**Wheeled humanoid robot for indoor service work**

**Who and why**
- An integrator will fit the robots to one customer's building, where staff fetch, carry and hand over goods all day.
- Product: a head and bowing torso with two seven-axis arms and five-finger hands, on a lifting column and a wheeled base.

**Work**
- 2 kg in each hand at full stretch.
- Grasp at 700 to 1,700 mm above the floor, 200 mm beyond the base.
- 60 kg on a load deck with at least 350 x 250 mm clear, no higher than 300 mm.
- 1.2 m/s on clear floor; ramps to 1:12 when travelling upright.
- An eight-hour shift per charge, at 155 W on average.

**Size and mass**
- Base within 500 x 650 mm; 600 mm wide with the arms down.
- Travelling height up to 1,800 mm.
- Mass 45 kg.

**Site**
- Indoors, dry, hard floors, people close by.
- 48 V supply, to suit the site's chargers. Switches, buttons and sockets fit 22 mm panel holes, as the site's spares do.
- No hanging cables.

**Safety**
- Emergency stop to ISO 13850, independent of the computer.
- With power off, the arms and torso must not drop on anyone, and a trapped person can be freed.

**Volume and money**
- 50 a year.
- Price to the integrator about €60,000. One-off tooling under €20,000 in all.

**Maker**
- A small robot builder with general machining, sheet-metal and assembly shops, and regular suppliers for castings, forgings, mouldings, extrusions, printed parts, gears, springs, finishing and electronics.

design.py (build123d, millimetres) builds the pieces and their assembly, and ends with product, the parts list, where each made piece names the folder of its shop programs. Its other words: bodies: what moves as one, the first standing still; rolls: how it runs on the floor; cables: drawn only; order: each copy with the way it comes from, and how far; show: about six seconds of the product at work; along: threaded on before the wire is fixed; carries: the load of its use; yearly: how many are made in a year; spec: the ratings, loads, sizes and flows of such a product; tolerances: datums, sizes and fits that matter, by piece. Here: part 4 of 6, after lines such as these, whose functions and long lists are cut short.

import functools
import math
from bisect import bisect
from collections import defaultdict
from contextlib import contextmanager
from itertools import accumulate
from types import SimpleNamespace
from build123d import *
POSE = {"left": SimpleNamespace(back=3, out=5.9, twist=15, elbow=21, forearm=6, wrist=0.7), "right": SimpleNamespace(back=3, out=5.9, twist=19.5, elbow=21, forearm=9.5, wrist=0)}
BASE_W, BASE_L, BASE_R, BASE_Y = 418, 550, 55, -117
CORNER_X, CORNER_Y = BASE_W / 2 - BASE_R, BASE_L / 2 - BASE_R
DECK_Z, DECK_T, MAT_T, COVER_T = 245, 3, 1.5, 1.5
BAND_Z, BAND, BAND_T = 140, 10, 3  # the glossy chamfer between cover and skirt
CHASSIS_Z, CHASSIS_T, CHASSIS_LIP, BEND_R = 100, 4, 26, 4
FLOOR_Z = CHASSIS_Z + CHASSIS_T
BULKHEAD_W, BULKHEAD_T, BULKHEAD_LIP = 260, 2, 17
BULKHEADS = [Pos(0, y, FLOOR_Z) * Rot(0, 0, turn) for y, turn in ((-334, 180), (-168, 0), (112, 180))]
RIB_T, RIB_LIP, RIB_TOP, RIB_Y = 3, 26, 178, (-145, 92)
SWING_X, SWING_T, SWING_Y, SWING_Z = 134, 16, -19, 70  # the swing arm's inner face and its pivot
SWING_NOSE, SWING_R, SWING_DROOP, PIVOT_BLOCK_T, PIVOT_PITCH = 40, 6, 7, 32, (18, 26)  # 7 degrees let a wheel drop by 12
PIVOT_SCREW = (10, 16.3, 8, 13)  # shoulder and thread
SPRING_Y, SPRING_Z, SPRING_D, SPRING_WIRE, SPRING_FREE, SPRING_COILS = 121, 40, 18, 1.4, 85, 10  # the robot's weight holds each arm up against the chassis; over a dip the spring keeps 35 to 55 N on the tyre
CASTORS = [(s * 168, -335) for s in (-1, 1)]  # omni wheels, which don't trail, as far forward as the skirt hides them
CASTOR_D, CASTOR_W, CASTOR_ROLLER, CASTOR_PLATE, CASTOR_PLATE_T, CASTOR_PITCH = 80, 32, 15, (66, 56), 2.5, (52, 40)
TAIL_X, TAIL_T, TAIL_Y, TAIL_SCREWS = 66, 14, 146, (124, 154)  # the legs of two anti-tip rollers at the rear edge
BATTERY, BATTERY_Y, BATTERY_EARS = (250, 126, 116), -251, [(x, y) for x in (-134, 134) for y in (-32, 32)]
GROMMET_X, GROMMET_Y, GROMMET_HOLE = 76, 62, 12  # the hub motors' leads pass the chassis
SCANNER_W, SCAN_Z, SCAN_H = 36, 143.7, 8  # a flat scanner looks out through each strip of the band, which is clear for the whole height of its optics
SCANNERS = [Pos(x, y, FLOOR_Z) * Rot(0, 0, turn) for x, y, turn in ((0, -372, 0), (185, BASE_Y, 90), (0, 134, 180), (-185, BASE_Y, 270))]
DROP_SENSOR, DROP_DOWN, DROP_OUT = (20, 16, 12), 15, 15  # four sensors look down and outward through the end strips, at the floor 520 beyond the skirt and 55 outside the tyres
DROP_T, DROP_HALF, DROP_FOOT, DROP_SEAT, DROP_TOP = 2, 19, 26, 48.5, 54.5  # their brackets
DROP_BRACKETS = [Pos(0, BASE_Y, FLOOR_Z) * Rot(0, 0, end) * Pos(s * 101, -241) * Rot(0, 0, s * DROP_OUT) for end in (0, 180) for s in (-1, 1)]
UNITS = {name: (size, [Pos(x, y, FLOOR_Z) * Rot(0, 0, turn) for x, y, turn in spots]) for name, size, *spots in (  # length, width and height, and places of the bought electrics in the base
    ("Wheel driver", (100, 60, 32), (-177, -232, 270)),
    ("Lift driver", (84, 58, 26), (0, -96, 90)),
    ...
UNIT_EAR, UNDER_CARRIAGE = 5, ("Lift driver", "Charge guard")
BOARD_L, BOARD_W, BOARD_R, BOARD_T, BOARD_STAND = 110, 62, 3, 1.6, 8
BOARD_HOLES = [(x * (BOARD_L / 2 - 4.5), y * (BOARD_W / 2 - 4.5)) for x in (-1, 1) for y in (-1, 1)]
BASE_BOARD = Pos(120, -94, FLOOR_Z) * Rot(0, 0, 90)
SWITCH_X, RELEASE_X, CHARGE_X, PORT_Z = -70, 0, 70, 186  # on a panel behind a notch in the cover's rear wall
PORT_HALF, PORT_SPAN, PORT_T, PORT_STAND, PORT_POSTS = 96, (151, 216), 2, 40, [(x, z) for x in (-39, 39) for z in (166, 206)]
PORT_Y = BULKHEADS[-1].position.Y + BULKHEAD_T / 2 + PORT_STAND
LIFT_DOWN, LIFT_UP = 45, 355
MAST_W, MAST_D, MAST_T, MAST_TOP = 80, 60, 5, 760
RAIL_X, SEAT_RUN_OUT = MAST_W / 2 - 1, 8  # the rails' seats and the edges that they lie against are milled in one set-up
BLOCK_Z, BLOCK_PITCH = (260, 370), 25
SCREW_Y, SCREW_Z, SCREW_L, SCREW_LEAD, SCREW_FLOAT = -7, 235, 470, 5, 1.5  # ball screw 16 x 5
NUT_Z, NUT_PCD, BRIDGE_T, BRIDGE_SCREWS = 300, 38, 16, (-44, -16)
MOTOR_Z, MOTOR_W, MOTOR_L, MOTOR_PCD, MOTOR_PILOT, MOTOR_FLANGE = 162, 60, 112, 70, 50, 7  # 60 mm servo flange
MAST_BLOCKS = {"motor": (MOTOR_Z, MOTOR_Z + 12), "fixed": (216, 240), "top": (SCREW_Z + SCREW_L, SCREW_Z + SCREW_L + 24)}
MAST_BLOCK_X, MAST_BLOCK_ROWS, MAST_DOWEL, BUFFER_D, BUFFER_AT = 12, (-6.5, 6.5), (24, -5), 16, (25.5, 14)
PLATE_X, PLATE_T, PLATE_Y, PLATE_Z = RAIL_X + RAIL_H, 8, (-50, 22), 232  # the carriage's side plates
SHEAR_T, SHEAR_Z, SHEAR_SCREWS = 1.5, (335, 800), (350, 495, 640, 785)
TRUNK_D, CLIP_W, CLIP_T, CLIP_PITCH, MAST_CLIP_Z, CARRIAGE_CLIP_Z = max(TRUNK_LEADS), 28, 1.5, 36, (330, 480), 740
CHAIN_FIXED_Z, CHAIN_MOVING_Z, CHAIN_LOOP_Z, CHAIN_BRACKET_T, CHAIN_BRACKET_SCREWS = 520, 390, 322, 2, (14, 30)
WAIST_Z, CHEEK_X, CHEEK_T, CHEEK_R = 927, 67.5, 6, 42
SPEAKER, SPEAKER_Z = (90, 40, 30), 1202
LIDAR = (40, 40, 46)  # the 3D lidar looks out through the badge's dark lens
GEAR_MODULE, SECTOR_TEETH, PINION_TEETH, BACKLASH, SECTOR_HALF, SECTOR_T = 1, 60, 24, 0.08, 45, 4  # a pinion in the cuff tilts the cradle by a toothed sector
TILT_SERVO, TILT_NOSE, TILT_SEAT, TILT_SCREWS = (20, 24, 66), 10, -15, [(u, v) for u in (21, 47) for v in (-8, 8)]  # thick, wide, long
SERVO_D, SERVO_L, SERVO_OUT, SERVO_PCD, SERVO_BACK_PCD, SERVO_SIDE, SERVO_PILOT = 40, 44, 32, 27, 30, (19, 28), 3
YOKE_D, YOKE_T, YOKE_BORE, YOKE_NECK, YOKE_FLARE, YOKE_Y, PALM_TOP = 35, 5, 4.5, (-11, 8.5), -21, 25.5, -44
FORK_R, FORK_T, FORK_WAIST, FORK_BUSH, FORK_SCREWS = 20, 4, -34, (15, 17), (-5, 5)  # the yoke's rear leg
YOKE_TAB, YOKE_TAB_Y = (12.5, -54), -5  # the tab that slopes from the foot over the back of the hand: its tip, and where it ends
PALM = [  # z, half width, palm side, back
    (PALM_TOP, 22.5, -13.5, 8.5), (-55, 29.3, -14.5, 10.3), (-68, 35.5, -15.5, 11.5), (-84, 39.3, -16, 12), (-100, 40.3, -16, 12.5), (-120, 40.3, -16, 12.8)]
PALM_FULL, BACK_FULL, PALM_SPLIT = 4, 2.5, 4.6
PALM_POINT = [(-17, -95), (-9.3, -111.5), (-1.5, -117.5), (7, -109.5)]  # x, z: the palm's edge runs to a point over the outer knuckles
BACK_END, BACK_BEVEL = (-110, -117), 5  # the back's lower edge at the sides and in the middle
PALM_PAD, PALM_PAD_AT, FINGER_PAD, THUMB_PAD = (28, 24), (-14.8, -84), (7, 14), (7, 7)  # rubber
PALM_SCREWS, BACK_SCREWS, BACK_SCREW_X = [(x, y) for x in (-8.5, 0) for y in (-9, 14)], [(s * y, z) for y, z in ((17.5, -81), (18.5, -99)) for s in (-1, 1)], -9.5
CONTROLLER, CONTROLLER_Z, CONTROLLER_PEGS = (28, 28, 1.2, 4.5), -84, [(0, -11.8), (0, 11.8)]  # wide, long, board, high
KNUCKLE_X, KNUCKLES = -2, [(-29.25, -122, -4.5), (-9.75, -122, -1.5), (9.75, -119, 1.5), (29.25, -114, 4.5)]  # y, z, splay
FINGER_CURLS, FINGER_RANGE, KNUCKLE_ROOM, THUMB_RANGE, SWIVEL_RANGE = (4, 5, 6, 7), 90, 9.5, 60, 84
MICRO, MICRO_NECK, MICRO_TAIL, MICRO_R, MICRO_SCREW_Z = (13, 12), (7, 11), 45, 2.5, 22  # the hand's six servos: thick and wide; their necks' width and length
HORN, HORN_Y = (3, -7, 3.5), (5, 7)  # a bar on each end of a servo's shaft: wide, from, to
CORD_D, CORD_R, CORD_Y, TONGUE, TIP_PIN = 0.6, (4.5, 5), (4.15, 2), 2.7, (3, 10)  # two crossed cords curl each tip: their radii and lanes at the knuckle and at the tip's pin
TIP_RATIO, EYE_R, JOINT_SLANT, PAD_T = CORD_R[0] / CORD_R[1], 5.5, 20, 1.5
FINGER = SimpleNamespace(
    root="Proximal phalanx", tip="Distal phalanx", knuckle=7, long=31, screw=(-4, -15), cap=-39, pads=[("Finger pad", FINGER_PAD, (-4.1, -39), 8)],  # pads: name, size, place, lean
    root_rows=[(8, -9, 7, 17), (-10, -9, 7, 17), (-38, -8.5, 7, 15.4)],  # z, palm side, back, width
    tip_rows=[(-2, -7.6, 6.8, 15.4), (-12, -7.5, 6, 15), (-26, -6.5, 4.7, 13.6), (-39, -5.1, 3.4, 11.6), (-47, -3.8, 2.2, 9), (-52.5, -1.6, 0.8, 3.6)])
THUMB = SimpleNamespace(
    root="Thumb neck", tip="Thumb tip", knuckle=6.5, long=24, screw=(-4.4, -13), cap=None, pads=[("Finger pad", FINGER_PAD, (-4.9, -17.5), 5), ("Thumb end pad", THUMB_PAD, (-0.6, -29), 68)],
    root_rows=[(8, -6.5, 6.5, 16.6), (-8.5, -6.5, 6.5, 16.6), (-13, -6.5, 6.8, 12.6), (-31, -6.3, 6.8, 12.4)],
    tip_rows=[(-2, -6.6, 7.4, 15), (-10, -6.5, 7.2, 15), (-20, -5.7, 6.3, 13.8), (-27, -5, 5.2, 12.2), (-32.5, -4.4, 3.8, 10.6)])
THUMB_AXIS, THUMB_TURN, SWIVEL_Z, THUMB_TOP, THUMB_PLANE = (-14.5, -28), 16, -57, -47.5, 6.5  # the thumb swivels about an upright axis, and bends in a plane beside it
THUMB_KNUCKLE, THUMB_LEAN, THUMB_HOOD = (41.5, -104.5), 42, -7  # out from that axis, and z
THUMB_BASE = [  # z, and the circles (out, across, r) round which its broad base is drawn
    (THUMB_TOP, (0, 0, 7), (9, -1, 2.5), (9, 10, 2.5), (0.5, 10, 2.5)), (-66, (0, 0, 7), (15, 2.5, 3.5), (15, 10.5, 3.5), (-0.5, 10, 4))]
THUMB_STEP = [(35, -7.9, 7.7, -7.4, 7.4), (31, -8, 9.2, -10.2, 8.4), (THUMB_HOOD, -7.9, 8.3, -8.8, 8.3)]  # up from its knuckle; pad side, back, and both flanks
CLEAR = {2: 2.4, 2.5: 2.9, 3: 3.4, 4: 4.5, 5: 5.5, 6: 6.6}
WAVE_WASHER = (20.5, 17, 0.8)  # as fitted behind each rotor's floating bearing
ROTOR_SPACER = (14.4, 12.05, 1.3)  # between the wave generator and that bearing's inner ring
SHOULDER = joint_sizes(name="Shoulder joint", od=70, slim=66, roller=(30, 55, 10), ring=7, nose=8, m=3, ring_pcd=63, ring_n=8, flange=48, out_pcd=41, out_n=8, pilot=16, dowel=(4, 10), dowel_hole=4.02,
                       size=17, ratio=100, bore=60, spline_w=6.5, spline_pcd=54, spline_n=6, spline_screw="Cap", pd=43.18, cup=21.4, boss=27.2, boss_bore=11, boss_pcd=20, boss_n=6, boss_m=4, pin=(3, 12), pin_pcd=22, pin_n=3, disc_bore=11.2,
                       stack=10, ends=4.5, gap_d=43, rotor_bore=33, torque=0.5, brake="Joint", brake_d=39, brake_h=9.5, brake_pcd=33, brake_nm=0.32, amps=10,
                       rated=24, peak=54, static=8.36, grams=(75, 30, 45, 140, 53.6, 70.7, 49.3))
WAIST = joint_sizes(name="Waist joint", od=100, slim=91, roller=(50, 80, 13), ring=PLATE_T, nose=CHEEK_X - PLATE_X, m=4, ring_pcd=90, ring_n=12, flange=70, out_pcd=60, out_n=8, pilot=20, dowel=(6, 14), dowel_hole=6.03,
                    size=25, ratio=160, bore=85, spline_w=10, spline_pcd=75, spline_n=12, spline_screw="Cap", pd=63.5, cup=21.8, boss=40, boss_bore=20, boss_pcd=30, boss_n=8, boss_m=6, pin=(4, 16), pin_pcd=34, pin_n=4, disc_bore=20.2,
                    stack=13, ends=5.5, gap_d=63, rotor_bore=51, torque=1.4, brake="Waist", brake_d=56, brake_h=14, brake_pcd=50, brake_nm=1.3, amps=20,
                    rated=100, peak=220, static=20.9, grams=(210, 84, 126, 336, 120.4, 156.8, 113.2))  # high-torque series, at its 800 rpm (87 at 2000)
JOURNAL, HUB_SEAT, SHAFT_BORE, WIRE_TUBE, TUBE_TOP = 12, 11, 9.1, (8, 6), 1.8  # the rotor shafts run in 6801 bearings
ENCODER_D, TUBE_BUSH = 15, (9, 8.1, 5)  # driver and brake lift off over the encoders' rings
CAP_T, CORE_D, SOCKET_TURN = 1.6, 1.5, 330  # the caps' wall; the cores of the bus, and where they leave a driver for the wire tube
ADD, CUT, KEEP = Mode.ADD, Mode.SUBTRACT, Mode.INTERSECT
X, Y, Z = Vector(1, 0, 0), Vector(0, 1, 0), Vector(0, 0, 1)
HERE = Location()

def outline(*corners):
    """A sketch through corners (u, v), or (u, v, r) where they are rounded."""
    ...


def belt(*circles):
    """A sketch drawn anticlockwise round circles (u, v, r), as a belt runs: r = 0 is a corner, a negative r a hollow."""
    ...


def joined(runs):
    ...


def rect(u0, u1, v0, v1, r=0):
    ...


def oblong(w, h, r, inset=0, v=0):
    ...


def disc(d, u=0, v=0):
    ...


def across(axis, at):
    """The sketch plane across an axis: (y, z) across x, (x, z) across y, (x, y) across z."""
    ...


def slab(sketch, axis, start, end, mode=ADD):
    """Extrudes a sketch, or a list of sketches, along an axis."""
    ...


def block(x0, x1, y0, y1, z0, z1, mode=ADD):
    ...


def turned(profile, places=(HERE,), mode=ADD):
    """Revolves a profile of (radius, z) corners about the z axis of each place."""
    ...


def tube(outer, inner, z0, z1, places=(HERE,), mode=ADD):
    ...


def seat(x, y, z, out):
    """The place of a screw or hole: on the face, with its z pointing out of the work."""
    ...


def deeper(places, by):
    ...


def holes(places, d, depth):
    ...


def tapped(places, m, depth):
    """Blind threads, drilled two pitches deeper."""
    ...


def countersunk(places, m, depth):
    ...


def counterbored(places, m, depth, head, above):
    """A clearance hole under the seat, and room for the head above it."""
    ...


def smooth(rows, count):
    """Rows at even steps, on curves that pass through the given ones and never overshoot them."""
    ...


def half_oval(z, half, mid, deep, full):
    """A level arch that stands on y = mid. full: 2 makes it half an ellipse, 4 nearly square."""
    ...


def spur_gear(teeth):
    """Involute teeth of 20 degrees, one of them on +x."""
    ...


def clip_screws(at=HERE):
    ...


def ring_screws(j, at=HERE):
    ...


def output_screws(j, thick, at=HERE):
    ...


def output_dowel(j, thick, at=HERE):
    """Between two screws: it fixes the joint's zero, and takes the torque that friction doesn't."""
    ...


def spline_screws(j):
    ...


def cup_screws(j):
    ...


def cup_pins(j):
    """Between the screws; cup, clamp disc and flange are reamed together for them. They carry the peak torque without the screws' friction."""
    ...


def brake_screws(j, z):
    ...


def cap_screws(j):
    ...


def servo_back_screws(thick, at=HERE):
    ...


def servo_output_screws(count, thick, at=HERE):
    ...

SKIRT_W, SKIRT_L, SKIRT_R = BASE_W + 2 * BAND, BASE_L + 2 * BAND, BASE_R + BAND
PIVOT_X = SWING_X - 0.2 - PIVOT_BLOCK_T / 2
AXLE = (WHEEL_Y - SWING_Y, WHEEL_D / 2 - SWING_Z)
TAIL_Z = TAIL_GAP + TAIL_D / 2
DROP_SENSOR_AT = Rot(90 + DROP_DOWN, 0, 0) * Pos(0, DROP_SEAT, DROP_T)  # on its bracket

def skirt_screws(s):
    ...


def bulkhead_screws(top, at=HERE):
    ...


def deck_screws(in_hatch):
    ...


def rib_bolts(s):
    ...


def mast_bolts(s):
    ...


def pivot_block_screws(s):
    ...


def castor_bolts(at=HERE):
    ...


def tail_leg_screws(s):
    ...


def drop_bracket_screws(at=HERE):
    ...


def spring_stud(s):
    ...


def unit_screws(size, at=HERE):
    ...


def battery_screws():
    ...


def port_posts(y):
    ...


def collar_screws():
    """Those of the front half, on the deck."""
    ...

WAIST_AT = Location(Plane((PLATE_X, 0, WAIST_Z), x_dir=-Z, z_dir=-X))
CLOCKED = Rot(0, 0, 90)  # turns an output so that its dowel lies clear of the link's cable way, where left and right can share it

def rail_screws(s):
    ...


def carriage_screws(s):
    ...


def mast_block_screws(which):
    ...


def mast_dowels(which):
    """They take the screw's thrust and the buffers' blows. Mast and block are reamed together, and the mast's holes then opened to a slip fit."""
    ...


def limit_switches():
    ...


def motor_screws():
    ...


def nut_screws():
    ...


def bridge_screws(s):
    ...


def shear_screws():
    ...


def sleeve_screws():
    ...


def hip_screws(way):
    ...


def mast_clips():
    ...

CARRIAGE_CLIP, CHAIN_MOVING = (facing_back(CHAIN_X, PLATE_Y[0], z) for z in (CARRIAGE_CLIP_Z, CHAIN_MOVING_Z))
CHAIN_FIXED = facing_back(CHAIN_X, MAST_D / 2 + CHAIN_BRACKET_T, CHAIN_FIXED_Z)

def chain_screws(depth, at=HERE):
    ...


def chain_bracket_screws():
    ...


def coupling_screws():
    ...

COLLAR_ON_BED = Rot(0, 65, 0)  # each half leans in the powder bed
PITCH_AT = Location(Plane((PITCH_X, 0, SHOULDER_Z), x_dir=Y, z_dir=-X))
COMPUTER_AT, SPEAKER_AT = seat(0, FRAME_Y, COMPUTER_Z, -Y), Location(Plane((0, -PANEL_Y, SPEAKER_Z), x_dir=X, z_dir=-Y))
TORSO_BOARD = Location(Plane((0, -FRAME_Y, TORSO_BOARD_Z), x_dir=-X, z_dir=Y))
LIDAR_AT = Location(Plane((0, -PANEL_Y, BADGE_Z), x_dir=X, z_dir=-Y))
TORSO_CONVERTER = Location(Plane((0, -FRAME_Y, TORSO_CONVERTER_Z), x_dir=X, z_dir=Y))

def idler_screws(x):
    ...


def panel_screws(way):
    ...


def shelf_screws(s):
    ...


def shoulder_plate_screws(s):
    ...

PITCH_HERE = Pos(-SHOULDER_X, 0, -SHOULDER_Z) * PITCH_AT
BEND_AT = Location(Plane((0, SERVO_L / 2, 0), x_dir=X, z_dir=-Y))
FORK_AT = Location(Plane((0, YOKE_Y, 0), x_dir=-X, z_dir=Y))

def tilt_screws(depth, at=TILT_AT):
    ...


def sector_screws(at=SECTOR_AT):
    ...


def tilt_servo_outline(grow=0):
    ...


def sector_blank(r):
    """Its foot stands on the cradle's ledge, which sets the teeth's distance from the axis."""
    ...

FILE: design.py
def make_wrist_sector(toothed=True):
    tip = GEAR_MODULE * (SECTOR_TEETH / 2 + 1)
    with BuildPart() as sector:
        slab(sector_blank(tip + 0.2) & spur_gear(SECTOR_TEETH) if toothed else sector_blank(tip), "z", 0, SECTOR_T)
        countersunk(sector_screws(HERE), 3, SECTOR_T)
    return sector.part


def make_tilt_servo():
    """It lies on z = 0 with its shaft below, and its motor along x."""
    with BuildPart() as case:
        slab(tilt_servo_outline(), "z", 0, TILT_SERVO[0])
        holes([seat(0, 0, 0, -Z)], 6.05, TILT_SERVO[0] - 2)
        holes(tilt_screws(0, HERE), 3, 6)
    return case.part


def make_tilt_pinion():
    with BuildPart() as pinion:
        slab(Rot(0, 0, 180 / PINION_TEETH) * spur_gear(PINION_TEETH), "z", -SECTOR_T - 1, -0.2)
        tube(6, 0, -1, TILT_SERVO[0] - 2.1)
    return pinion.part


def yoke_screws():
    return servo_output_screws(12, YOKE_T - 2.2, BEND_AT)


def palm_screws():
    return [Pos(x, y, PALM_TOP + YOKE_T) for x, y in PALM_SCREWS]


def fork_screws(at=FORK_AT):
    return [at * Pos(u, PALM_TOP + YOKE_T / 2, FORK_T) for u in FORK_SCREWS]


def make_wrist_yoke():
    (x0, x1), (tx, tz), y0, z1 = YOKE_NECK, YOKE_TAB, -SERVO_L / 2, PALM_TOP + YOKE_T
    tab = [(1.5, PALM_TOP - 8.5, -8.5), (tx, tz, 0), (tx + 1.8, tz + 1.2, 0)]
    with BuildPart() as yoke:
        slab(belt((0, 0, YOKE_D / 2), (x0 - 8.5, -17.5, -8.5), (x0 - 12, -26, -12), (YOKE_FLARE, z1, 0), (YOKE_FLARE, PALM_TOP, 0), *tab, (x1 + 8.5, z1 + 2, -8.5), (x1 + 8.5, -20, -8.5)), "y", y0 - YOKE_T, y0)
        slab(belt((0, z1, 0), (0, PALM_TOP, 0), *tab, (x1, z1, 0)), "y", y0, YOKE_TAB_Y)
        slab(outline((YOKE_FLARE, y0), (x1, y0), (x1, YOKE_Y), (YOKE_FLARE, YOKE_Y, 9)), "z", PALM_TOP, z1)
        turned([(0, 0), (4, 0), (4, SERVO_PILOT + 0.3), (YOKE_BORE / 2, SERVO_PILOT + 0.3), (YOKE_BORE / 2, YOKE_T), (0, YOKE_T)], [BEND_AT * Pos(0, 0, SERVO_L)], CUT)
        counterbored(yoke_screws(), 2, YOKE_T, 4.2, 3)
        countersunk(palm_screws(), 3, YOKE_T)
        tapped(deeper(fork_screws(), FORK_T), 2.5, 5.5)
    return yoke.part


def make_yoke_leg():
    """The rear leg closes the fork, and runs on the cradle's hollow boss."""
    half, foot = YOKE_NECK[1], PALM_TOP - 1
    with BuildPart() as leg:
        slab(belt((0, 0, FORK_R), (-half - 8, FORK_WAIST, -8), (-half, foot, 0), (half, foot, 0), (half + 8, FORK_WAIST, -8)), "z", 0, FORK_T)
        holes([Pos(0, 0, FORK_T)], FORK_BUSH[1], FORK_T)
        holes(fork_screws(HERE), CLEAR[2.5], FORK_T)
    return leg.part


# ---------------------------------------------------------------- hands
# A finger or thumb stands about its knuckle, pointing down, and curls toward -x. Its servo lies above it.
KNUCKLES_AT = [Pos(KNUCKLE_X, y, z) * Rot(splay, 0, 0) for y, z, splay in KNUCKLES]
BASE_AT = Pos(*THUMB_AXIS) * Rot(0, 0, -90 - THUMB_TURN)  # the thumb's base: x out along the thumb, y toward the back of the hand
SWIVEL_AT = Location(Plane((0, 0, SWIVEL_Z), x_dir=Y, z_dir=-X))
THUMB_AT = Pos(THUMB_KNUCKLE[0], THUMB_PLANE, THUMB_KNUCKLE[1]) * Rot(0, -THUMB_LEAN, 0)
SWIVEL_SCREW = Pos(0, 0, THUMB_TOP + 0.7)

SERVO_SCREWS = [seat(s * (MICRO[0] / 2 + depth), 0, MICRO_SCREW_Z, X * s) for s, depth in ((-1, 1.5), (1, 2.5))]  # of the thumb's servo, and of the swivel's
CONTROLLER_AT = Location(Plane((PALM_SPLIT, 0, CONTROLLER_Z), x_dir=Y, z_dir=X))
PALM_PAD_SEAT = Location(Plane((PALM_PAD_AT[0], 0, PALM_PAD_AT[1]), x_dir=Y, z_dir=-X))


def back_screws():
    return [seat(BACK_SCREW_X, y, z, -X) for y, z in BACK_SCREWS]


def hand_body(s):
    """s: -1 the palm, 1 the back; they meet at the hand's widest line."""
    arches = [half_oval(z, half, -PALM_SPLIT, PALM_SPLIT - (back if s > 0 else side), BACK_FULL if s > 0 else PALM_FULL) for z, half, side, back in smooth(PALM, 10)]
    add(Solid.make_loft([Rot(0, 0, 90) * Wire([arch, Edge.make_line(arch @ 1, arch @ 0)]) for arch in arches]))
    slab(outline((PALM_SPLIT - 1, PALM_TOP), (YOKE_TAB[0], YOKE_TAB[1] - 0.5), (YOKE_TAB[0], PALM_TOP)), "y", -45, 45, CUT)  # under the yoke's tab


def servo_bore(at, start):
    """One of the hand's servos slides in tail first."""
    extrude(at * Pos(0, 0, start) * oblong(*MICRO, MICRO_R, -0.1), amount=MICRO_TAIL - start, dir=Plane(at).z_dir, mode=CUT)


def room(at, x0, x1, half, z0, z1):
    extrude(at * Pos(0, 0, z0) * rect(x0, x1, -half, half), amount=z1 - z0, dir=Plane(at).z_dir, mode=CUT)


def pad_seat(at, size):
    extrude(at * oblong(*size, 3, -0.15), amount=5, dir=Plane(at).z_dir, mode=CUT)


def make_palm():
    """The fingers' servos lie in open pockets, and the back of the hand holds them there."""
    (t, w), swivel, (z_floor, *_) = MICRO, BASE_AT * SWIVEL_AT, THUMB_BASE[1]
    with BuildPart() as palm:
        hand_body(-1)
        add(Solid.make_loft([swivel * Pos(x, 0, z) * oblong(t + 3, wide, 5).outer_wire() for z, x, wide in ((KNUCKLE_ROOM, -0.5, w + 5), (MICRO_TAIL - 8, -0.5, w + 9))]))  # the ball of the thumb
        for y0, y1, lift in ((-45, 45, 0), (PALM[-1][1] - 4, 45, KNUCKLES[-1][1] - KNUCKLES[0][1])):
            slab(Pos(0, lift) * outline(*PALM_POINT, (PALM_POINT[-1][0], -135), (PALM_POINT[0][0], -135)), "y", y0, y1, CUT)
        for at, half in zip(KNUCKLES_AT, (9, 11, 11, 9)):
            room(at, -20, 10, half, -15, KNUCKLE_ROOM)
            room(at, -t / 2 - 0.1, 10, MICRO_NECK[0] / 2 + 0.15, 0, MICRO_NECK[1])
            room(at, -t / 2 - 0.1, 10, w / 2 + 0.1, MICRO_NECK[1] - 0.1, MICRO_TAIL + 0.1)
            room(at, -1.5, 10, 1.5, MICRO_TAIL, MICRO_TAIL + 4)  # wire way
        hollow = outline((-KNUCKLE_ROOM, PALM_TOP), (-KNUCKLE_ROOM, z_floor - 4), (-2, z_floor - 6.6), (2, z_floor - 9.4), (20, z_floor - 28), (20, PALM_TOP))
        extrude(BASE_AT * (across("y", -20) * hollow), amount=34.6, dir=Plane(BASE_AT).y_dir, mode=CUT)  # the thumb's room
        servo_bore(swivel, 0)
        counterbored([swivel * SERVO_SCREWS[1]], 2, 3, 4.2, 12)
        room(swivel, -1.5, 12, w / 2 - 0.5, MICRO_TAIL - 3, MICRO_TAIL + 4)  # wire ways
        slab(belt((10, -72.5, 2.4), (34, -51, 2.4)), "x", 0, PALM_SPLIT, CUT)
        holes([seat(PALM_SPLIT, -24, z_floor - 2, X)], 4, 10)
        holes(deeper(palm_screws(), YOKE_T), 4, 5.8)
        counterbored(back_screws(), 2, 15, 4.4, 8)
        tube(2, 0, 0, CONTROLLER[2], [CONTROLLER_AT * Pos(*spot) for spot in CONTROLLER_PEGS])
        pad_seat(PALM_PAD_SEAT, PALM_PAD)
    return palm.part


def make_hand_back():
    (wide, long, board, high), (side, middle) = CONTROLLER, BACK_END
    with BuildPart() as back:
        hand_body(1)
        slab(joined([[Vector(45, side + 1), Vector(0, middle), Vector(-45, side + 1)], [Vector(-45, -125)], [Vector(45, -125)]]), "x", 0, 20, CUT)
        slab(outline((PALM[-1][3] - BACK_BEVEL, middle - 1), (PALM[-1][3] + 1, middle - 1), (PALM[-1][3] + 1, middle + 2 * BACK_BEVEL)), "y", -45, 45, CUT)
        block(0, KNUCKLE_X + FINGER.knuckle + 0.6, -38.5, 38.5, -125, KNUCKLES[-1][1] + KNUCKLE_ROOM, CUT)
        slab(oblong(wide, long, 3, -0.2, CONTROLLER_Z), "x", 0, PALM_SPLIT + board + 0.1, CUT)
        slab(oblong(wide - 6, long - 8, 2, 0, CONTROLLER_Z), "x", 0, PALM_SPLIT + high + 0.3, CUT)
        slab(outline((-30, -76, 2), (-15, -76), (-15, -71), (15, -71), (15, -76), (30, -76, 2), (27.5, -61, 2), (17, -61), (17, -55, 1), (-17, -55, 1), (-17, -61), (-27.5, -61, 2)), "x", 0, PALM_SPLIT + 2, CUT)  # wire way
        holes([seat(PALM_SPLIT, y, z, -X) for y, z in BACK_SCREWS], 1.7, 5.5)
    return back.part


def make_pad(size):
    with BuildPart() as pad:
        slab(oblong(*size, 3), "z", 0, PAD_T)
    return pad.part


def make_hand_controller():
    wide, long, board, high = CONTROLLER
    with BuildPart() as controller:
        slab(oblong(wide, long, 3), "z", 0, board)
        slab(oblong(wide - 8, long - 10, 1), "z", board, high)
        holes([Pos(*spot, board) for spot in CONTROLLER_PEGS], 2.2, board)
    return controller.part


def micro_threads():
    return [seat(s * MICRO[0] / 2, 0, MICRO_SCREW_Z, X * s) for s in (-1, 1)]


def make_micro_servo():
    """Its shaft lies along y. The cords lie on its two bearing bosses, and are hooked into the hole in its neck."""
    r, (neck, start) = MICRO[0] / 2, MICRO_NECK
    with BuildPart() as case:
        slab(oblong(*MICRO, MICRO_R), "z", start, MICRO_TAIL)
        slab(belt((0, 0, r), (r, start, 0), (-r, start, 0)), "y", -neck / 2, neck / 2)
        slab(disc(2 * CORD_R[0] - CORD_D), "y", 0.2 - HORN_Y[0], HORN_Y[0] - 0.2)
        slab([disc(HORN[0] + 0.05), disc(1.4, 3.7, 3.7)], "y", -HORN_Y[0], HORN_Y[0], CUT)
        holes(micro_threads(), 2, 4.2)
    return case.part


def horn_slots(grow, tail=HORN[2]):
    """Where the two bars of a servo's shaft lie."""
    with BuildPart(mode=Mode.PRIVATE) as bars:
        for s in (-1, 1):
            slab(rect(-HORN[0] / 2 - grow, HORN[0] / 2 + grow, HORN[1] - grow, tail + grow), "y", s * (HORN_Y[0] - grow), s * (HORN_Y[1] + grow))
    return bars.part


def shaft_threads():
    return [seat(0, s * HORN_Y[1], 0, Y * s) for s in (-1, 1)]


def make_micro_shaft():
    with BuildPart() as shaft:
        slab(disc(HORN[0] - 0.02), "y", -HORN_Y[0], HORN_Y[0])
        add(horn_slots(0))
        holes(shaft_threads(), 2, 6)
    return shaft.part


def facets(z, x0, x1, wide):
    """A section of a finger, with bevelled corners."""
    y, a, b = wide / 2, 0.23 * min(wide, x1 - x0), 0.17 * min(wide, x1 - x0)
    corners = [(x0, a - y), (x0 + a, -y), (x1 - b, -y), (x1, b - y), (x1, y - b), (x1 - b, y), (x0 + a, y), (x0, y - a)]
    return Pos(0, 0, z) * outline(*[(u, v, b) for u, v in corners]).outer_wire()


def joint_line(gap, x):
    """The slanted seam under a tip's pin."""
    return x, x * math.tan(math.radians(JOINT_SLANT)) - (EYE_R + gap) / math.cos(math.radians(JOINT_SLANT))


def root_screw(d):
    return seat(d.screw[0], 0, d.screw[1], -X)


def pad_places(d):
    return [(name, size, Location(Plane((x, 0, z), x_dir=Y, z_dir=Vector(-math.cos(math.radians(lean)), 0, -math.sin(math.radians(lean)))))) for name, size, (x, z), lean in d.pads]


def make_root(d, s):
    """s: -1 the half on the palm's side, 1 the back. One screw draws them together over the servo's bars and the tip's pin, which lie in blind seats."""
    (_, x0, x1, _), pin, (near, far) = d.root_rows[0], -d.long, CORD_Y
    with BuildPart() as phalanx:
        add(Solid.make_loft([facets(*row) for row in d.root_rows], ruled=True))
        slab(belt((0, 0, d.knuckle), (x0 - 1, -11, 0), (x0 - 1, pin + 7.5, 0), (0, pin, EYE_R), (x1 + 1, pin + joint_line(0, x1 + 1)[1], 0), (x1 + 1, -8, 0)), "y", -10, 10, KEEP)
        block(-12, 12, -HORN_Y[0] - 0.05, HORN_Y[0] + 0.05, -MICRO[0] / 2 - 0.4, 10, CUT)
        block(-12, EYE_R + 0.3, -TONGUE - 0.25, TONGUE + 0.25, pin - 10, pin + EYE_R + 0.4, CUT)
        add(horn_slots(0.05), mode=CUT)
        slab(disc(TIP_PIN[0] + 0.05, 0, pin), "y", -TIP_PIN[1] / 2 - 0.1, TIP_PIN[1] / 2 + 0.1, CUT)
        slab([outline((k * (near - 0.7), 0), (k * (near + 0.7), 0), (k * (far + 0.7), pin), (k * (far - 0.7), pin)) for k in (-1, 1)], "x", -4.2, 4.2, CUT)  # the cords' ways
        block(0, -12 * s, -10, 10, pin - 10, 10, CUT)
        if s > 0:
            holes([seat(0, 0, d.screw[1], -X)], 1.7, 9.7 + d.screw[0])
        else:
            counterbored([root_screw(d)], 2, 5, 4.4, 6)
    return phalanx.part


def make_tip(d):
    """About its own pin. Its tongue has a drum on each side, and a hole for the cords' nipples."""
    rows = smooth(d.tip_rows, 9)
    with BuildPart() as phalanx:
        add(Solid.make_loft([facets(*row) for row in rows]))
        slab(outline(joint_line(0.3, -12), joint_line(0.3, 12), (12, 5), (-12, 5)), "y", -10, 10, CUT)
        slab(belt((0, 0, EYE_R), (-5, -10, 0), (5, -10, 0)), "y", 0.7 - CORD_Y[1], CORD_Y[1] - 0.7)
        slab(disc(2 * CORD_R[1] - CORD_D), "y", -TONGUE, TONGUE)
        slab([disc(TIP_PIN[0] + 0.2), disc(1.2, 0, -EYE_R + 0.1)], "y", -TONGUE, TONGUE, CUT)
        if d.cap:
            _, x0, x1, wide = min(d.tip_rows, key=lambda row: abs(row[0] - d.cap))
            extrude(Face(facets(d.cap, x0 - 3, x1 + 3, wide + 6), [facets(d.cap, x0 + 0.5, x1 - 0.5, wide - 1)]), amount=0.3, both=True, mode=CUT)  # the fingertip's seam
        for name, size, at in pad_places(d):
            if name == "Thumb end pad":
                split(bisect_by=Plane(at * Pos(0, 0, 0.5)), keep=Keep.BOTTOM)
            pad_seat(at, size)
    return phalanx.part


def make_thumb_base():
    """It forks over the swivel's servo, sleeves the thumb's own, and ends in a hood over the knuckle."""
    swivel, r = SWIVEL_AT, THUMB.knuckle + 0.3
    sections = [Pos(0, 0, z) * belt(*circles) for z, *circles in THUMB_BASE]
    sections += [THUMB_AT * Pos(0, 0, z) * belt(*[(x - a * 3.8, y - b * 3.8, 3.8) for x, a, y, b in ((x0, -1, y0, -1), (x1, 1, y0, -1), (x1, 1, y1, 1), (x0, -1, y1, 1))]) for z, x0, x1, y0, y1 in THUMB_STEP]
    with BuildPart() as base:
        add(Solid.make_loft([section.outer_wire() for section in sections], ruled=True))
        turned([(0, THUMB_TOP), (4.5, THUMB_TOP), (4.5, PALM_TOP - 0.6, 1), (0, PALM_TOP - 0.6)])
        extrude(THUMB_AT * (Plane.XZ * belt((0, 0, r), (-15, r, 0), (-15, -15, 0), (r, -15, 0))), amount=12, both=True, mode=CUT)
        servo_bore(THUMB_AT, THUMB_HOOD)
        countersunk([THUMB_AT * SERVO_SCREWS[0]], 2, 2)
        room(swivel, -9, 8, HORN_Y[0] + 0.05, -MICRO[0] / 2 - 0.4, 10)
        add(swivel * horn_slots(0.05, 10), mode=CUT)
        counterbored([SWIVEL_SCREW], 2, 4, 4.2, 3)
        holes([THUMB_AT * Pos(0, 0, MICRO_TAIL) * Rot(180, 0, 0)], 3, 7)  # wire way
        holes([seat(-6, THUMB_PLANE, THUMB_BASE[1][0] - 2, -X)], 3, 14)
    return base.part


# ---------------------------------------------------------------- putting it together
PLACES, BODIES, LISTS, BENCHES, SCREWS = defaultdict(list), defaultdict(list), defaultdict(list), [[]], {}


class Link:
    """A frame on one moving body. side = -1 mirrors all that is put on it to the robot's right."""

    def __init__(self, body, frame=HERE, side=1):
        self.body, self.frame, self.side, self.hand = body, frame, side, "left" if side > 0 else "right"

    def on(self, at=HERE, body=None):
        return Link(body or self.body, self.frame * at, self.side)

    def point(self, x=0, y=0, z=0):
        p = (self.frame * Pos(x, y, z)).position
        return [round(v, 3) for v in (self.side * p.X, p.Y, p.Z)]

    def way(self, direction):
        v = (Location((0, 0, 0), self.frame.orientation) * Pos(direction)).position.normalized()
        return [round(c, 6) for c in (self.side * v.X, v.Y, v.Z)]

    def own(self, name):
        """The name of a piece that has a left and a right kind."""
        return f"{self.hand.title()} {name}"

    def add(self, name, at=HERE, even="x"):
        """One more copy. even: the piece's axis along which it is symmetric, or is mirrored for the right."""
        here, signs = self.on(at), {axis: self.side if axis == even else 1 for axis in "xz"}
        PLACES[name].append(Location(Plane(here.point(), x_dir=here.way(X * signs["x"]), z_dir=here.way(Z * signs["z"]))))
        BODIES[self.body].append(f"{name}-{len(PLACES[name])}")
        return BODIES[self.body][-1]

    def step(self, copies, way=None, travel=40):
        """way: where the copies come from, or a list of moves from their place outward."""
        if isinstance(way, list):
            BENCHES[-1].append({"put": copies, "path": [[round(v.length * c, 3) for c in self.way(v)] for v in way]})
        else:
            BENCHES[-1].append({"put": copies, "from": self.way(way), "travel": travel} if way is not None else {"put": copies})
        return copies

    def put(self, name, way=None, travel=40, at=HERE, even="x"):
        return self.step([self.add(name, at, even)], way, travel)[0]

    def several(self, name, places, travel):
        """Copies that each come in along their own z axis."""
        ways = defaultdict(list)
        for at in places:
            ways[tuple(self.on(at).way(Z))].append(self.add(name, at))
        BENCHES[-1].extend({"put": copies, "from": list(way), "travel": travel} for way, copies in ways.items())
        return [copy for copies in ways.values() for copy in copies]

    def screws(self, kind, d, length, places, travel=0):
        """Screws in metal, and the plain nuts on axles and ball screw, are set with medium thread lock."""
        name = f"{kind} screw {'M' * (kind != 'Tapping')}{d}x{length}"
        SCREWS[name] = (kind, d, length)
        return self.several(name, places, travel or length + 4)

    @contextmanager
    def bench(self, name, way, travel=60):
        """What is put in this block is built aside, and then brought in as one."""
        BENCHES.append([])
        yield
        steps = BENCHES.pop()
        BENCHES[-1].append({"group": name, "steps": steps})
        self.step([f"@{name}"], way, travel)

    def joint(self, name, child, axis, span=None, kind="hinge", **more):
        """A joint at this frame's origin; on the right it makes the mirrored move."""
        turn = self.side if kind == "hinge" else 1
        LISTS["joints"].append({"name": name, "type": kind, "on": self.body, "moves": child.body, "at": self.point(), "axis": self.way(axis * turn),
                                **({"range": list(span)} if span else {}), **more})


def join(a, b, how):
    LISTS["joins"].append([a, b, how])


def drive(joint, by, rated, peak, speed, brake=False):
    LISTS["drives"].append({"joint": joint, "by": by, "rated": rated, "peak": peak, "speed": speed, "brake": brake})


def bearing(name, outer, inner, at, way, travel=20):
    return outer.step([outer.add(f"{name} outer ring", at), inner.add(f"{name} inner ring", at)], way, travel)


def inserts(link, shell, places):
    for insert in link.several("Insert M4", places, 12):
        join(insert, shell, "press")  # knurled, and melted in


def clinch_nuts(link, sheet, m, screws, depth):
    """On the far side of a sheet, so deep under its screws' seats."""
    for nut in link.several(f"Clinch nut M{m}", [at * seat(0, 0, -depth, -Z) for at in screws], 8):
        join(nut, sheet, "press")


def dowels(link, d, length, places, fast_in, how="press", kind="Dowel pin", travel=0):
    """places: where their outer ends lie. fast_in: a copy, or a list of them."""
    for pin in link.several(f"{kind} {d}x{length}", deeper(places, length), travel or length + 4):
        for piece in fast_in if isinstance(fast_in, list) else [fast_in]:
            join(pin, piece, how)


def fit_module(j, name, link, out, at, axis, span, speed, **more):
    """Builds one joint and screws it into its link; driver and brake are changed in place, the rest as a whole.
    out: the module's frame on the driven link; axis: its Z or -Z, whichever is the positive turn."""
    case = link.on(at)
    rotor = case.on(body=f"{name} rotor")
    with case.bench(f"{name} joint", Z, 60):
        housing = case.put(f"{j.name} housing")
        with case.bench(f"{name} output", -Z):
            flange = out.put(f"{j.name} flange")
            outer, inner = bearing(f"{j.name} crossed roller", case, out, Pos(0, 0, -2), Z)
            clamp = out.put(f"{j.name} clamp disc", Z)
            dowels(out, *j.dowel, output_dowel(j, 5), flange)
        join(outer, housing, "press")  # both rings are push fits, clamped by the screws over shim foil that is not drawn
        join(inner, flange, "press")
        cup = out.put(f"{j.name} flexspline", Z, 80)
        dowels(out, *j.pin, cup_pins(j), [flange, clamp, cup], kind="Hardened dowel", travel=80)
        out.screws("Cap", j.boss_m, 4 * j.m, cup_screws(j), 80)
        case.put(f"{j.name} circular spline", Z, 60)
        with case.bench(f"{name} rotor", Z, 70):
            shaft = rotor.put(f"{j.name} shaft")
            magnets = rotor.put(f"{j.name} rotor", Z)
            bush = rotor.put("Wire tube bush", Z, 10, Pos(0, 0, j.z_board - 0.5 - TUBE_BUSH[2]))
            with case.bench(f"{name} front bearing", -Z, 30):
                plate = case.put(f"{j.name} bearing plate")
                front = bearing("Bearing 6801", case, rotor, Pos(0, 0, j.z_plate + 1), Z)
                join(case.put("Spiral ring", Z, 10, Pos(0, 0, j.z_ring)), plate, "snap")
            rotor.put("Rotor spacer", -Z, 25, Pos(0, 0, j.z_plate + 1 - ROTOR_SPACER[2]))
            wave = rotor.put(f"{j.name} wave generator", -Z, 20)
        case.screws(j.spline_screw, j.m, 6 * j.m - 4, spline_screws(j), 70)
        case.put(f"{j.name} stator spacer", Z, 70)
        stator = case.put(f"{j.name} stator", Z, 70)
        shield = case.put(f"{j.name} end shield", Z, 40)
        rear = bearing("Bearing 6801", case, rotor, Pos(0, 0, j.z_rear), Z, 30)
        case.put("Wave washer", Z, 25, Pos(0, 0, j.z_end - WAVE_WASHER[2]))
        _, disc_ = case.step([case.add(f"{j.brake} brake", Pos(0, 0, j.z_end)), rotor.add(f"{j.brake} brake disc", Pos(0, 0, j.z_end))], Z, 25)
        motor_ring = rotor.put("Motor encoder ring", Z, 10, Pos(0, 0, j.z_board - 2))
        case.put(f"{j.brake} driver", Z, 15, Pos(0, 0, j.z_board))
        case.screws("Cap", 2.5, 20 if j.brake_h < 10 else 25, brake_screws(j, j.z_board + 1.6))
        wires = out.put(f"{j.name} wire tube", Z, 110)
        output_ring = out.put("Output encoder ring", Z, 10, Pos(0, 0, j.z_board + TUBE_TOP - 2))
        if j is not WAIST:  # no lead passes through the waist
            case.put("Cable guide", Z, 10, Pos(0, 0, j.z_board) * Rot(0, 0, SOCKET_TURN), "y")
        case.put("Elbow drum" if "elbow" in name else f"{j.name} cap", Z, 80)
        case.screws("Cap", 2.5, 8, cap_screws(j), 35)
    case.screws("Countersunk", j.m, 4 * j.m, ring_screws(j))
    for a, b in ((front[0], plate), (front[1], shaft), (rear[1], shaft), (shield, housing), (wave, shaft)):
        join(a, b, "press")
    for a, b in ((magnets, shaft), (bush, shaft), (stator, housing), (wires, flange), (disc_, shaft), (motor_ring, shaft), (output_ring, wires)):
        join(a, b, "glue")
    cores(j.m / 2, case, (0, j.cap_r - 0.7, j.z_shield - 1), (0, j.cap_r - 0.7, j.z_end + 1), case.on(Rot(0, 0, 12)), (0, j.brake_d / 2 + 1, j.z_board + 0.8))  # the phases; their glass-braid sleeve through the shield is not drawn
    cores(0.8, case, (0, 14, j.z_end + j.brake_h), (0, 14, j.z_board), count=2)  # the brake
    case.joint(name, out, axis, span, **more)
    case.joint(f"{name} rotor", rotor, axis)
    LISTS["couples"].append({"follows": f"{name} rotor", "drive": name, "ratio": -j.ratio, "between": [wave, cup], "unit": True})
    drive(name, [stator, magnets], j.rated, j.peak, speed, True)


def fit_servo(name, link, out, at, axis, span, thick, speed, travel=30, **more):
    case = link.on(at)
    drive(name, case.step([case.add("Servo case"), out.add("Servo output")], Z, travel), 3.5, 8, speed)
    case.screws({3: "Countersunk", 5: "Button"}.get(thick, "Cap"), 3, {3: 8, 5: 10, 7: 12, 8: 14}[thick], servo_back_screws(thick))
    case.joint(name, out, axis, span, **more)


def fit_unit(link, name, size, at):
    link.on(at).put(name, Z, size[2] + 10)
    link.screws("Cap", 3, 6, unit_screws(size, at))


def fit_board(link, name, at, travel=30):
    here = link.on(at)
    here.several("Standoff M3x8", [Pos(*p) for p in BOARD_HOLES], travel)
    here.put(name, Z, travel, Pos(0, 0, BOARD_STAND))
    here.screws("Cap", 3, 6, [Pos(*p, BOARD_STAND + BOARD_T) for p in BOARD_HOLES], travel)


def fit_panel_part(link, name, at, wall):
    link.on(at).put(name, Z, 50)
    link.on(at).put("Panel nut", -Z, 45, Pos(0, 0, -wall - 4))


def fit_running_gear(base):
    chassis = base.put("Chassis")
    clinch_nuts(base, chassis, 5, deeper(battery_screws(), 3) + [spring_stud(1), spring_stud(-1)], CHASSIS_T)
    base.several("Grommet", [Pos(s * GROMMET_X, GROMMET_Y, CHASSIS_Z) for s in (-1, 1)], 12)
    for k, (x, y) in enumerate(CASTORS, 1):
        fork = base.on(Pos(x, y, CHASSIS_Z))
        wheel = fork.on(Pos(0, 0, CASTOR_D / 2 - CHASSIS_Z) * Rot(0, 90, 0), f"castor wheel {k}")
        parts = fork.step([fork.add("Castor fork"), wheel.add("Castor wheel")], -Z)
        fork.screws("Button", 6, 16, castor_bolts())
        fork.several("Lock nut M6", [at * seat(0, 0, -CASTOR_PLATE_T - CHASSIS_T, -Z) for at in castor_bolts()], 15)
        wheel.on(body=base.body).joint(wheel.body, wheel, Z)
        LISTS["wheels"].append([wheel.body, parts[1]])
    for s in (1, -1):
        side = Link(base.body, side=s)
        arm = side.on(Pos(SWING_X + SWING_T / 2, SWING_Y, SWING_Z), f"{side.hand} swing arm")
        hub = arm.on(Pos(SWING_T / 2, *AXLE) * Rot(0, 90, 0))
        wheel, foot = hub.on(body=f"{side.hand} wheel"), Pos(0, SPRING_Y - SWING_Y, SPRING_Z - SWING_Z)
        roller = side.on(seat(TAIL_X + TAIL_T + PIVOT_SCREW[1] / 2, TAIL_Y, TAIL_Z, X), f"{side.hand} anti-tip roller")
        with side.bench(roller.body, -Z, 30):
            side.put("Anti-tip leg", at=Pos(TAIL_X + TAIL_T / 2, TAIL_Y, TAIL_Z))
            roller.put("Anti-tip roller", Z, 20)
            roller.on(body=base.body).put("Pivot screw", Z, 35, Pos(0, 0, PIVOT_SCREW[1] / 2))
        side.screws("Cap", 5, 14, tail_leg_screws(1))
        roller.on(body=base.body).joint(roller.body, roller, Z)
        side.put("Pivot block", -Z, 30, Pos(PIVOT_X, SWING_Y, SWING_Z), "y")
        side.screws("Cap", 5, 14, pivot_block_screws(1))
        side.screws("Cap", 5, 8, [spring_stud(1)])
        spring = side.put("Wheel spring", -Z, 20, Pos(SWING_X + SWING_T / 2, SPRING_Y, SPRING_Z))
        with arm.bench(arm.body, -Z, 90):
            lever = arm.put("Swing arm")
            join(arm.put("Pivot bush", -X, 20, seat(-SWING_T / 2, 0, 0, X)), lever, "press")
            arm.screws("Cap", 5, 6, [foot])
            motor = hub.step([hub.add("Hub motor stator"), wheel.add("Hub motor wheel")], Z)
            hub.put("Axle nut M12", -Z, 20, Pos(0, 0, -SWING_T - 6))
        side.put("Pivot screw", X, 35, seat(SWING_X + SWING_T + 0.1, SWING_Y, SWING_Z, X))
        arm.on(body=base.body).joint(arm.body, arm, X, (-SWING_DROOP, 0))
        hub.joint(wheel.body, wheel, Z * s)
        LISTS["stops"] += [{"joint": arm.body, "at": end, "between": [lever, chassis]} for end in (-SWING_DROOP, 0)]
        LISTS["springs"].append({"copy": spring, "from": [base.body, side.on(spring_stud(1)).point()], "to": [arm.body, arm.on(foot).point()]})
        LISTS["wheels"].append([wheel.body, motor[1]])
        drive(wheel.body, motor, 5, 15, 1130, True)


def fit_column(base, carriage, torso):
    axis = base.on(Pos(0, SCREW_Y, 0))
    screw, nut = axis.on(body="lift screw"), axis.on(body=carriage.body)
    for name in UNDER_CARRIAGE:
        fit_unit(base, name, UNITS[name][0], *UNITS[name][1])
    with base.bench("mast", Z, 200):
        base.put("Mast")
        base.several("Limit switch", limit_switches(), 12)
        base.several("Switch nut", limit_switches(), 20)
        base.several("Cable clip", mast_clips(), 12)
        base.screws("Button", 3, 6, [p for at in mast_clips() for p in clip_screws(at)])
        base.put("Chain bracket", Y, 12)
        base.screws("Button", 3, 6, chain_bracket_screws())
        base.put("Chain end", Y, 15, CHAIN_FIXED)
        base.screws("Button", 3, 5, chain_screws(CHAIN_BRACKET_T, CHAIN_FIXED))
        for s in (1, -1):
            side = Link(base.body, side=s)
            side.put("Profile rail", X, 20, Pos(RAIL_X, 0, 0), "y")
            side.screws("Cap", 3, 10, rail_screws(1))
            for z in BLOCK_Z:
                side.on(body=carriage.body).put("Rail carriage", Z, MAST_TOP - z + 40, Pos(RAIL_X, 0, z), "y")
        with base.bench("ball screw", -Y, 80):
            fixed = base.put("Fixed bearing block")
            pair = bearing("Bearing pair 7001", axis, screw, Pos(0, 0, SCREW_Z - 16), Z, 30)
            join(axis.put("Bore circlip", Z, 15, Pos(0, 0, SCREW_Z)), fixed, "snap")
            spindle, ball_nut = axis.step([screw.add("Ball screw", Pos(0, 0, SCREW_Z)), nut.add("Ball nut", Pos(0, 0, NUT_Z))], Z, 60)
            screw.put("Bearing nut M12", -Z, 35, Pos(0, 0, SCREW_Z - 22))
            lower = base.put("Lower buffer", Z, 15, Pos(*BUFFER_AT, MAST_BLOCKS["fixed"][1]))
            bridge = carriage.put("Nut bridge", Z, 440)
            carriage.screws("Button", 5, 20, nut_screws())
            floating = bearing("Bearing 6000", axis, screw, Pos(0, 0, SCREW_Z + SCREW_L), Z)
            with base.bench("top bearing block", Z, 30):
                top = base.put("Top bearing block")
                upper = base.put("Upper buffer", -Z, 15, seat(BUFFER_AT[0], SCREW_Y, MAST_BLOCKS["top"][0], -Z))
        for which, housing in (("fixed", fixed), ("top", top)):
            base.screws("Cap", 5, 16, mast_block_screws(which))
            dowels(base, 5, 16, mast_dowels(which), housing)
        with base.bench("lift motor", -Z, 120):
            base.put("Motor plate")
            motor = axis.step([axis.add("Lift motor", Pos(0, 0, MOTOR_Z)), screw.add("Lift motor shaft", Pos(0, 0, MOTOR_Z))], -Z)
            base.screws("Cap", 4, 16, motor_screws(), MOTOR_L)
            coupling = screw.put("Coupling", Z, 25, Pos(0, 0, SCREW_Z - 56))
        base.screws("Cap", 4, 12, mast_block_screws("motor"))
        screw.on(Pos(0, 0, SCREW_Z - 56)).screws("Cap", 3, 8, coupling_screws(), 20)
    for s in (1, -1):
        side = Link(base.body, side=s)
        side.put(side.own("rib"), [X * 25, Z * 100])
        side.screws("Button", 5, 8, mast_bolts(1))
        side.screws("Cap", 6, 16, rib_bolts(1))
        side.several("Lock nut M6", [at * seat(0, 0, -RIB_T - CHASSIS_T, -Z) for at in rib_bolts(1)], 15)
    with carriage.bench("waist", X, 130):
        carriage.put("Left carriage plate")
        fit_module(WAIST, "waist", carriage, torso.on(WAIST_AT * CLOCKED), WAIST_AT, -Z, (-10, 60), 30)
    with carriage.bench("idler", -X, 30):
        plate = carriage.put("Right carriage plate")
        idler = bearing("Bearing 6804", carriage, torso, seat(-PLATE_X, 0, WAIST_Z, -X), X)
    carriage.screws("Cap", 3, 12, carriage_screws(1) + carriage_screws(-1))
    carriage.screws("Cap", 4, 16, bridge_screws(1) + bridge_screws(-1))  # shim foil, not drawn, sets the bridge to the width of the mast
    with carriage.bench("shear panel", -Y, 40):
        carriage.put("Shear panel")
        carriage.put("Chain end", Y, 15, CHAIN_MOVING)
        carriage.screws("Button", 3, 5, chain_screws(SHEAR_T, CHAIN_MOVING))
        carriage.put("Cable clip", Y, 12, CARRIAGE_CLIP)
        carriage.screws("Button", 3, 8, [at * seat(0, 0, -CLIP_T - SHEAR_T, -Z) for at in clip_screws(CARRIAGE_CLIP)])
        carriage.several("Lock nut M3", [at * Rot(0, 0, 30) for at in clip_screws(CARRIAGE_CLIP)], 10)
    carriage.screws("Button", 3, 8, shear_screws())
    for a, b in ((pair[0], fixed), (pair[1], spindle), (floating[1], spindle), (idler[0], plate), (idler[1], "Idler pin-1")):
        join(a, b, "press")  # the idler pin is a sliding fit, so that it floats
    join(coupling, spindle, "clamp")
    join(coupling, motor[1], "clamp")
    axis.joint("lift", carriage, Z, (-LIFT_DOWN, LIFT_UP), "slide")
    axis.joint("lift screw", screw, Z)
    LISTS["couples"].append({"follows": "lift screw", "drive": "lift", "ratio": -360 / SCREW_LEAD, "between": [spindle, ball_nut], "unit": True})
    LISTS["stops"] += [{"joint": "lift", "at": -LIFT_DOWN, "between": [bridge, lower]}, {"joint": "lift", "at": LIFT_UP, "between": [bridge, upper]}]
    drive("lift", motor, 700, 2000, 200, True)

def fit_base_electrics(base):
    for k, at in enumerate(BULKHEADS, 1):
        with base.bench(f"bulkhead {k}", Z, 150):
            bulkhead = base.put("Bulkhead", at=at)
            clinch_nuts(base, bulkhead, 3, bulkhead_screws(True, at), DECK_T + BULKHEAD_T)
            if at is BULKHEADS[-1]:
                clinch_nuts(base, bulkhead, 3, port_posts(PORT_Y - PORT_STAND), BULKHEAD_T)
        base.screws("Button", 3, 6, bulkhead_screws(False, at))
    for name, (size, places) in (UNITS | {"Scanner": ((SCANNER_W, SCANNER_W, 50), SCANNERS)}).items():
        for at in places * (name not in UNDER_CARRIAGE):
            fit_unit(base, name, size, at)
    for k, at in enumerate(DROP_BRACKETS, 1):
        with base.bench(f"drop bracket {k}", Z, 60):
            clinch_nuts(base, base.put("Drop sensor bracket", at=at), 3, unit_screws(DROP_SENSOR, at * DROP_SENSOR_AT), 2 + DROP_T)
        base.screws("Cap", 3, 6, drop_bracket_screws(at))
        fit_unit(base, "Drop sensor", DROP_SENSOR, at * DROP_SENSOR_AT)
    fit_board(base, "Distribution board", BASE_BOARD, 150)


def fit_base_covers(base, carriage):
    """The mat lies loose inside the cover's rim and folds back. With eight screws out, cover, collar and outer sleeve slide up the column and bare the electrics; no lead is fixed to them."""
    over = WAIST_Z + 70
    with base.bench("skirt", Z, over):
        skirt, corners = base.put("Skirt"), []
        for k, (x, y) in enumerate(((1, 1), (-1, 1), (-1, -1), (1, -1))):
            corners.append(base.put("Band corner", Z, 20, Pos(x * CORNER_X, BASE_Y + y * CORNER_Y, BAND_Z) * Rot(0, 0, 90 * k)))
            join(corners[-1], skirt, "glue")
        for k, name in enumerate(("Lidar window", "Side band strip", "Rear band strip", "Side band strip")):
            edge = base.on(Pos(0, BASE_Y, BAND_Z) * Rot(0, 0, 90 * k) * Pos(0, -(SKIRT_W if k % 2 else SKIRT_L) / 2))
            join(ledge := edge.put("Side band ledge" if k % 2 else "End band ledge", Y, 20), skirt, "glue")
            strip = edge.on(Rot(45, 0, 0)).put(name, Z, 15)
            for backing in (ledge, corners[k - 2], corners[k - 1]):
                join(strip, backing, "glue")
    base.screws("Button", 3, 6, skirt_screws(1) + skirt_screws(-1))
    base.several(f"Standoff M3x{PORT_STAND}", port_posts(PORT_Y - PORT_STAND), 12)
    with base.bench("port panel", Y, 60):
        base.put("Port panel")
        for name, x in (("Main switch", SWITCH_X), ("Wheel release switch", RELEASE_X), ("Charging socket", CHARGE_X)):
            fit_panel_part(base, name, seat(x, PORT_Y + PORT_T, PORT_Z, Y), PORT_T)
    base.screws("Button", 3, 8, port_posts(PORT_Y + PORT_T))
    with base.bench("base cover", Z, over):
        deck = base.put("Deck")
        join(base.put("Base cover", -Z, 20), deck, "weld")
    base.screws("Countersunk", 3, 8, deck_screws(False))
    base.put("Battery", Z, 150, Pos(0, BATTERY_Y, FLOOR_Z))
    base.screws("Cap", 5, 12, battery_screws(), 150)
    base.put("Battery hatch", Z, 20)
    base.screws("Countersunk", 3, 8, deck_screws(True))
    carriage.put("Inner sleeve", Z, over)
    carriage.screws("Button", 3, 8, sleeve_screws())
    with base.bench("outer column", Z, over):
        sleeve = base.put("Outer sleeve")
        join(base.put("Sleeve rim", Z, 20), sleeve, "glue")
    for turn in (0, 180):
        half = base.on(Rot(0, 0, turn))
        join(half.put("Collar half", Z * 0.2 - Y, 80, COLLAR_ON_BED.inverse()), sleeve, "glue")
        half.screws("Button", 3, 6, deeper(collar_screws(), -3), 20)
    join(base.put("Deck mat", Z, over), deck, "rests")
    for name, way in (("Column head front", -1), ("Column head back", 1)):
        carriage.put(name, Y * way, 80)
        carriage.screws("Button", 3, 12, hip_screws(way))


def fit_torso_frame(torso, shoulders):
    torso.put("Cheek plate", X, 20)
    torso.screws("Cap", 4, 14, output_screws(WAIST, CHEEK_T, WAIST_AT))
    torso.put("Cheek plate", -X, 20, Rot(0, 0, 180))
    torso.put("Idler pin", -X, 30, seat(-CHEEK_X - CHEEK_T, 0, WAIST_Z, -X))
    torso.screws("Cap", 4, 10, idler_screws(-CHEEK_X - CHEEK_T - 4))
    torso.put("Chest shelf", Z, 20)
    torso.screws("Cap", 3, 12, shelf_screws(1) + shelf_screws(-1))
    with torso.bench("front panel", -Y, 50):
        torso.put("Front panel")
        fit_unit(torso, "Speaker", SPEAKER, SPEAKER_AT)
        fit_unit(torso, "Lidar", LIDAR, LIDAR_AT)
        fit_unit(torso, "Converter", UNITS["Converter"][0], TORSO_CONVERTER)
        fit_board(torso, "Torso board", TORSO_BOARD)
    torso.screws("Button", 3, 10, panel_screws(-1))
    for shoulder in shoulders:
        side, back = Link(torso.body, side=shoulder.side), POSE[shoulder.hand].back
        with side.bench(f"{side.hand} shoulder plate", X, 110):
            side.put("Shoulder plate", even="y")
            fit_module(SHOULDER, f"{side.hand} shoulder pitch", side, shoulder.on(PITCH_HERE * CLOCKED), PITCH_AT, Z, (back - 60, back + 205), 180)
        side.screws("Countersunk", 4, 16, shoulder_plate_screws(1)[::2])
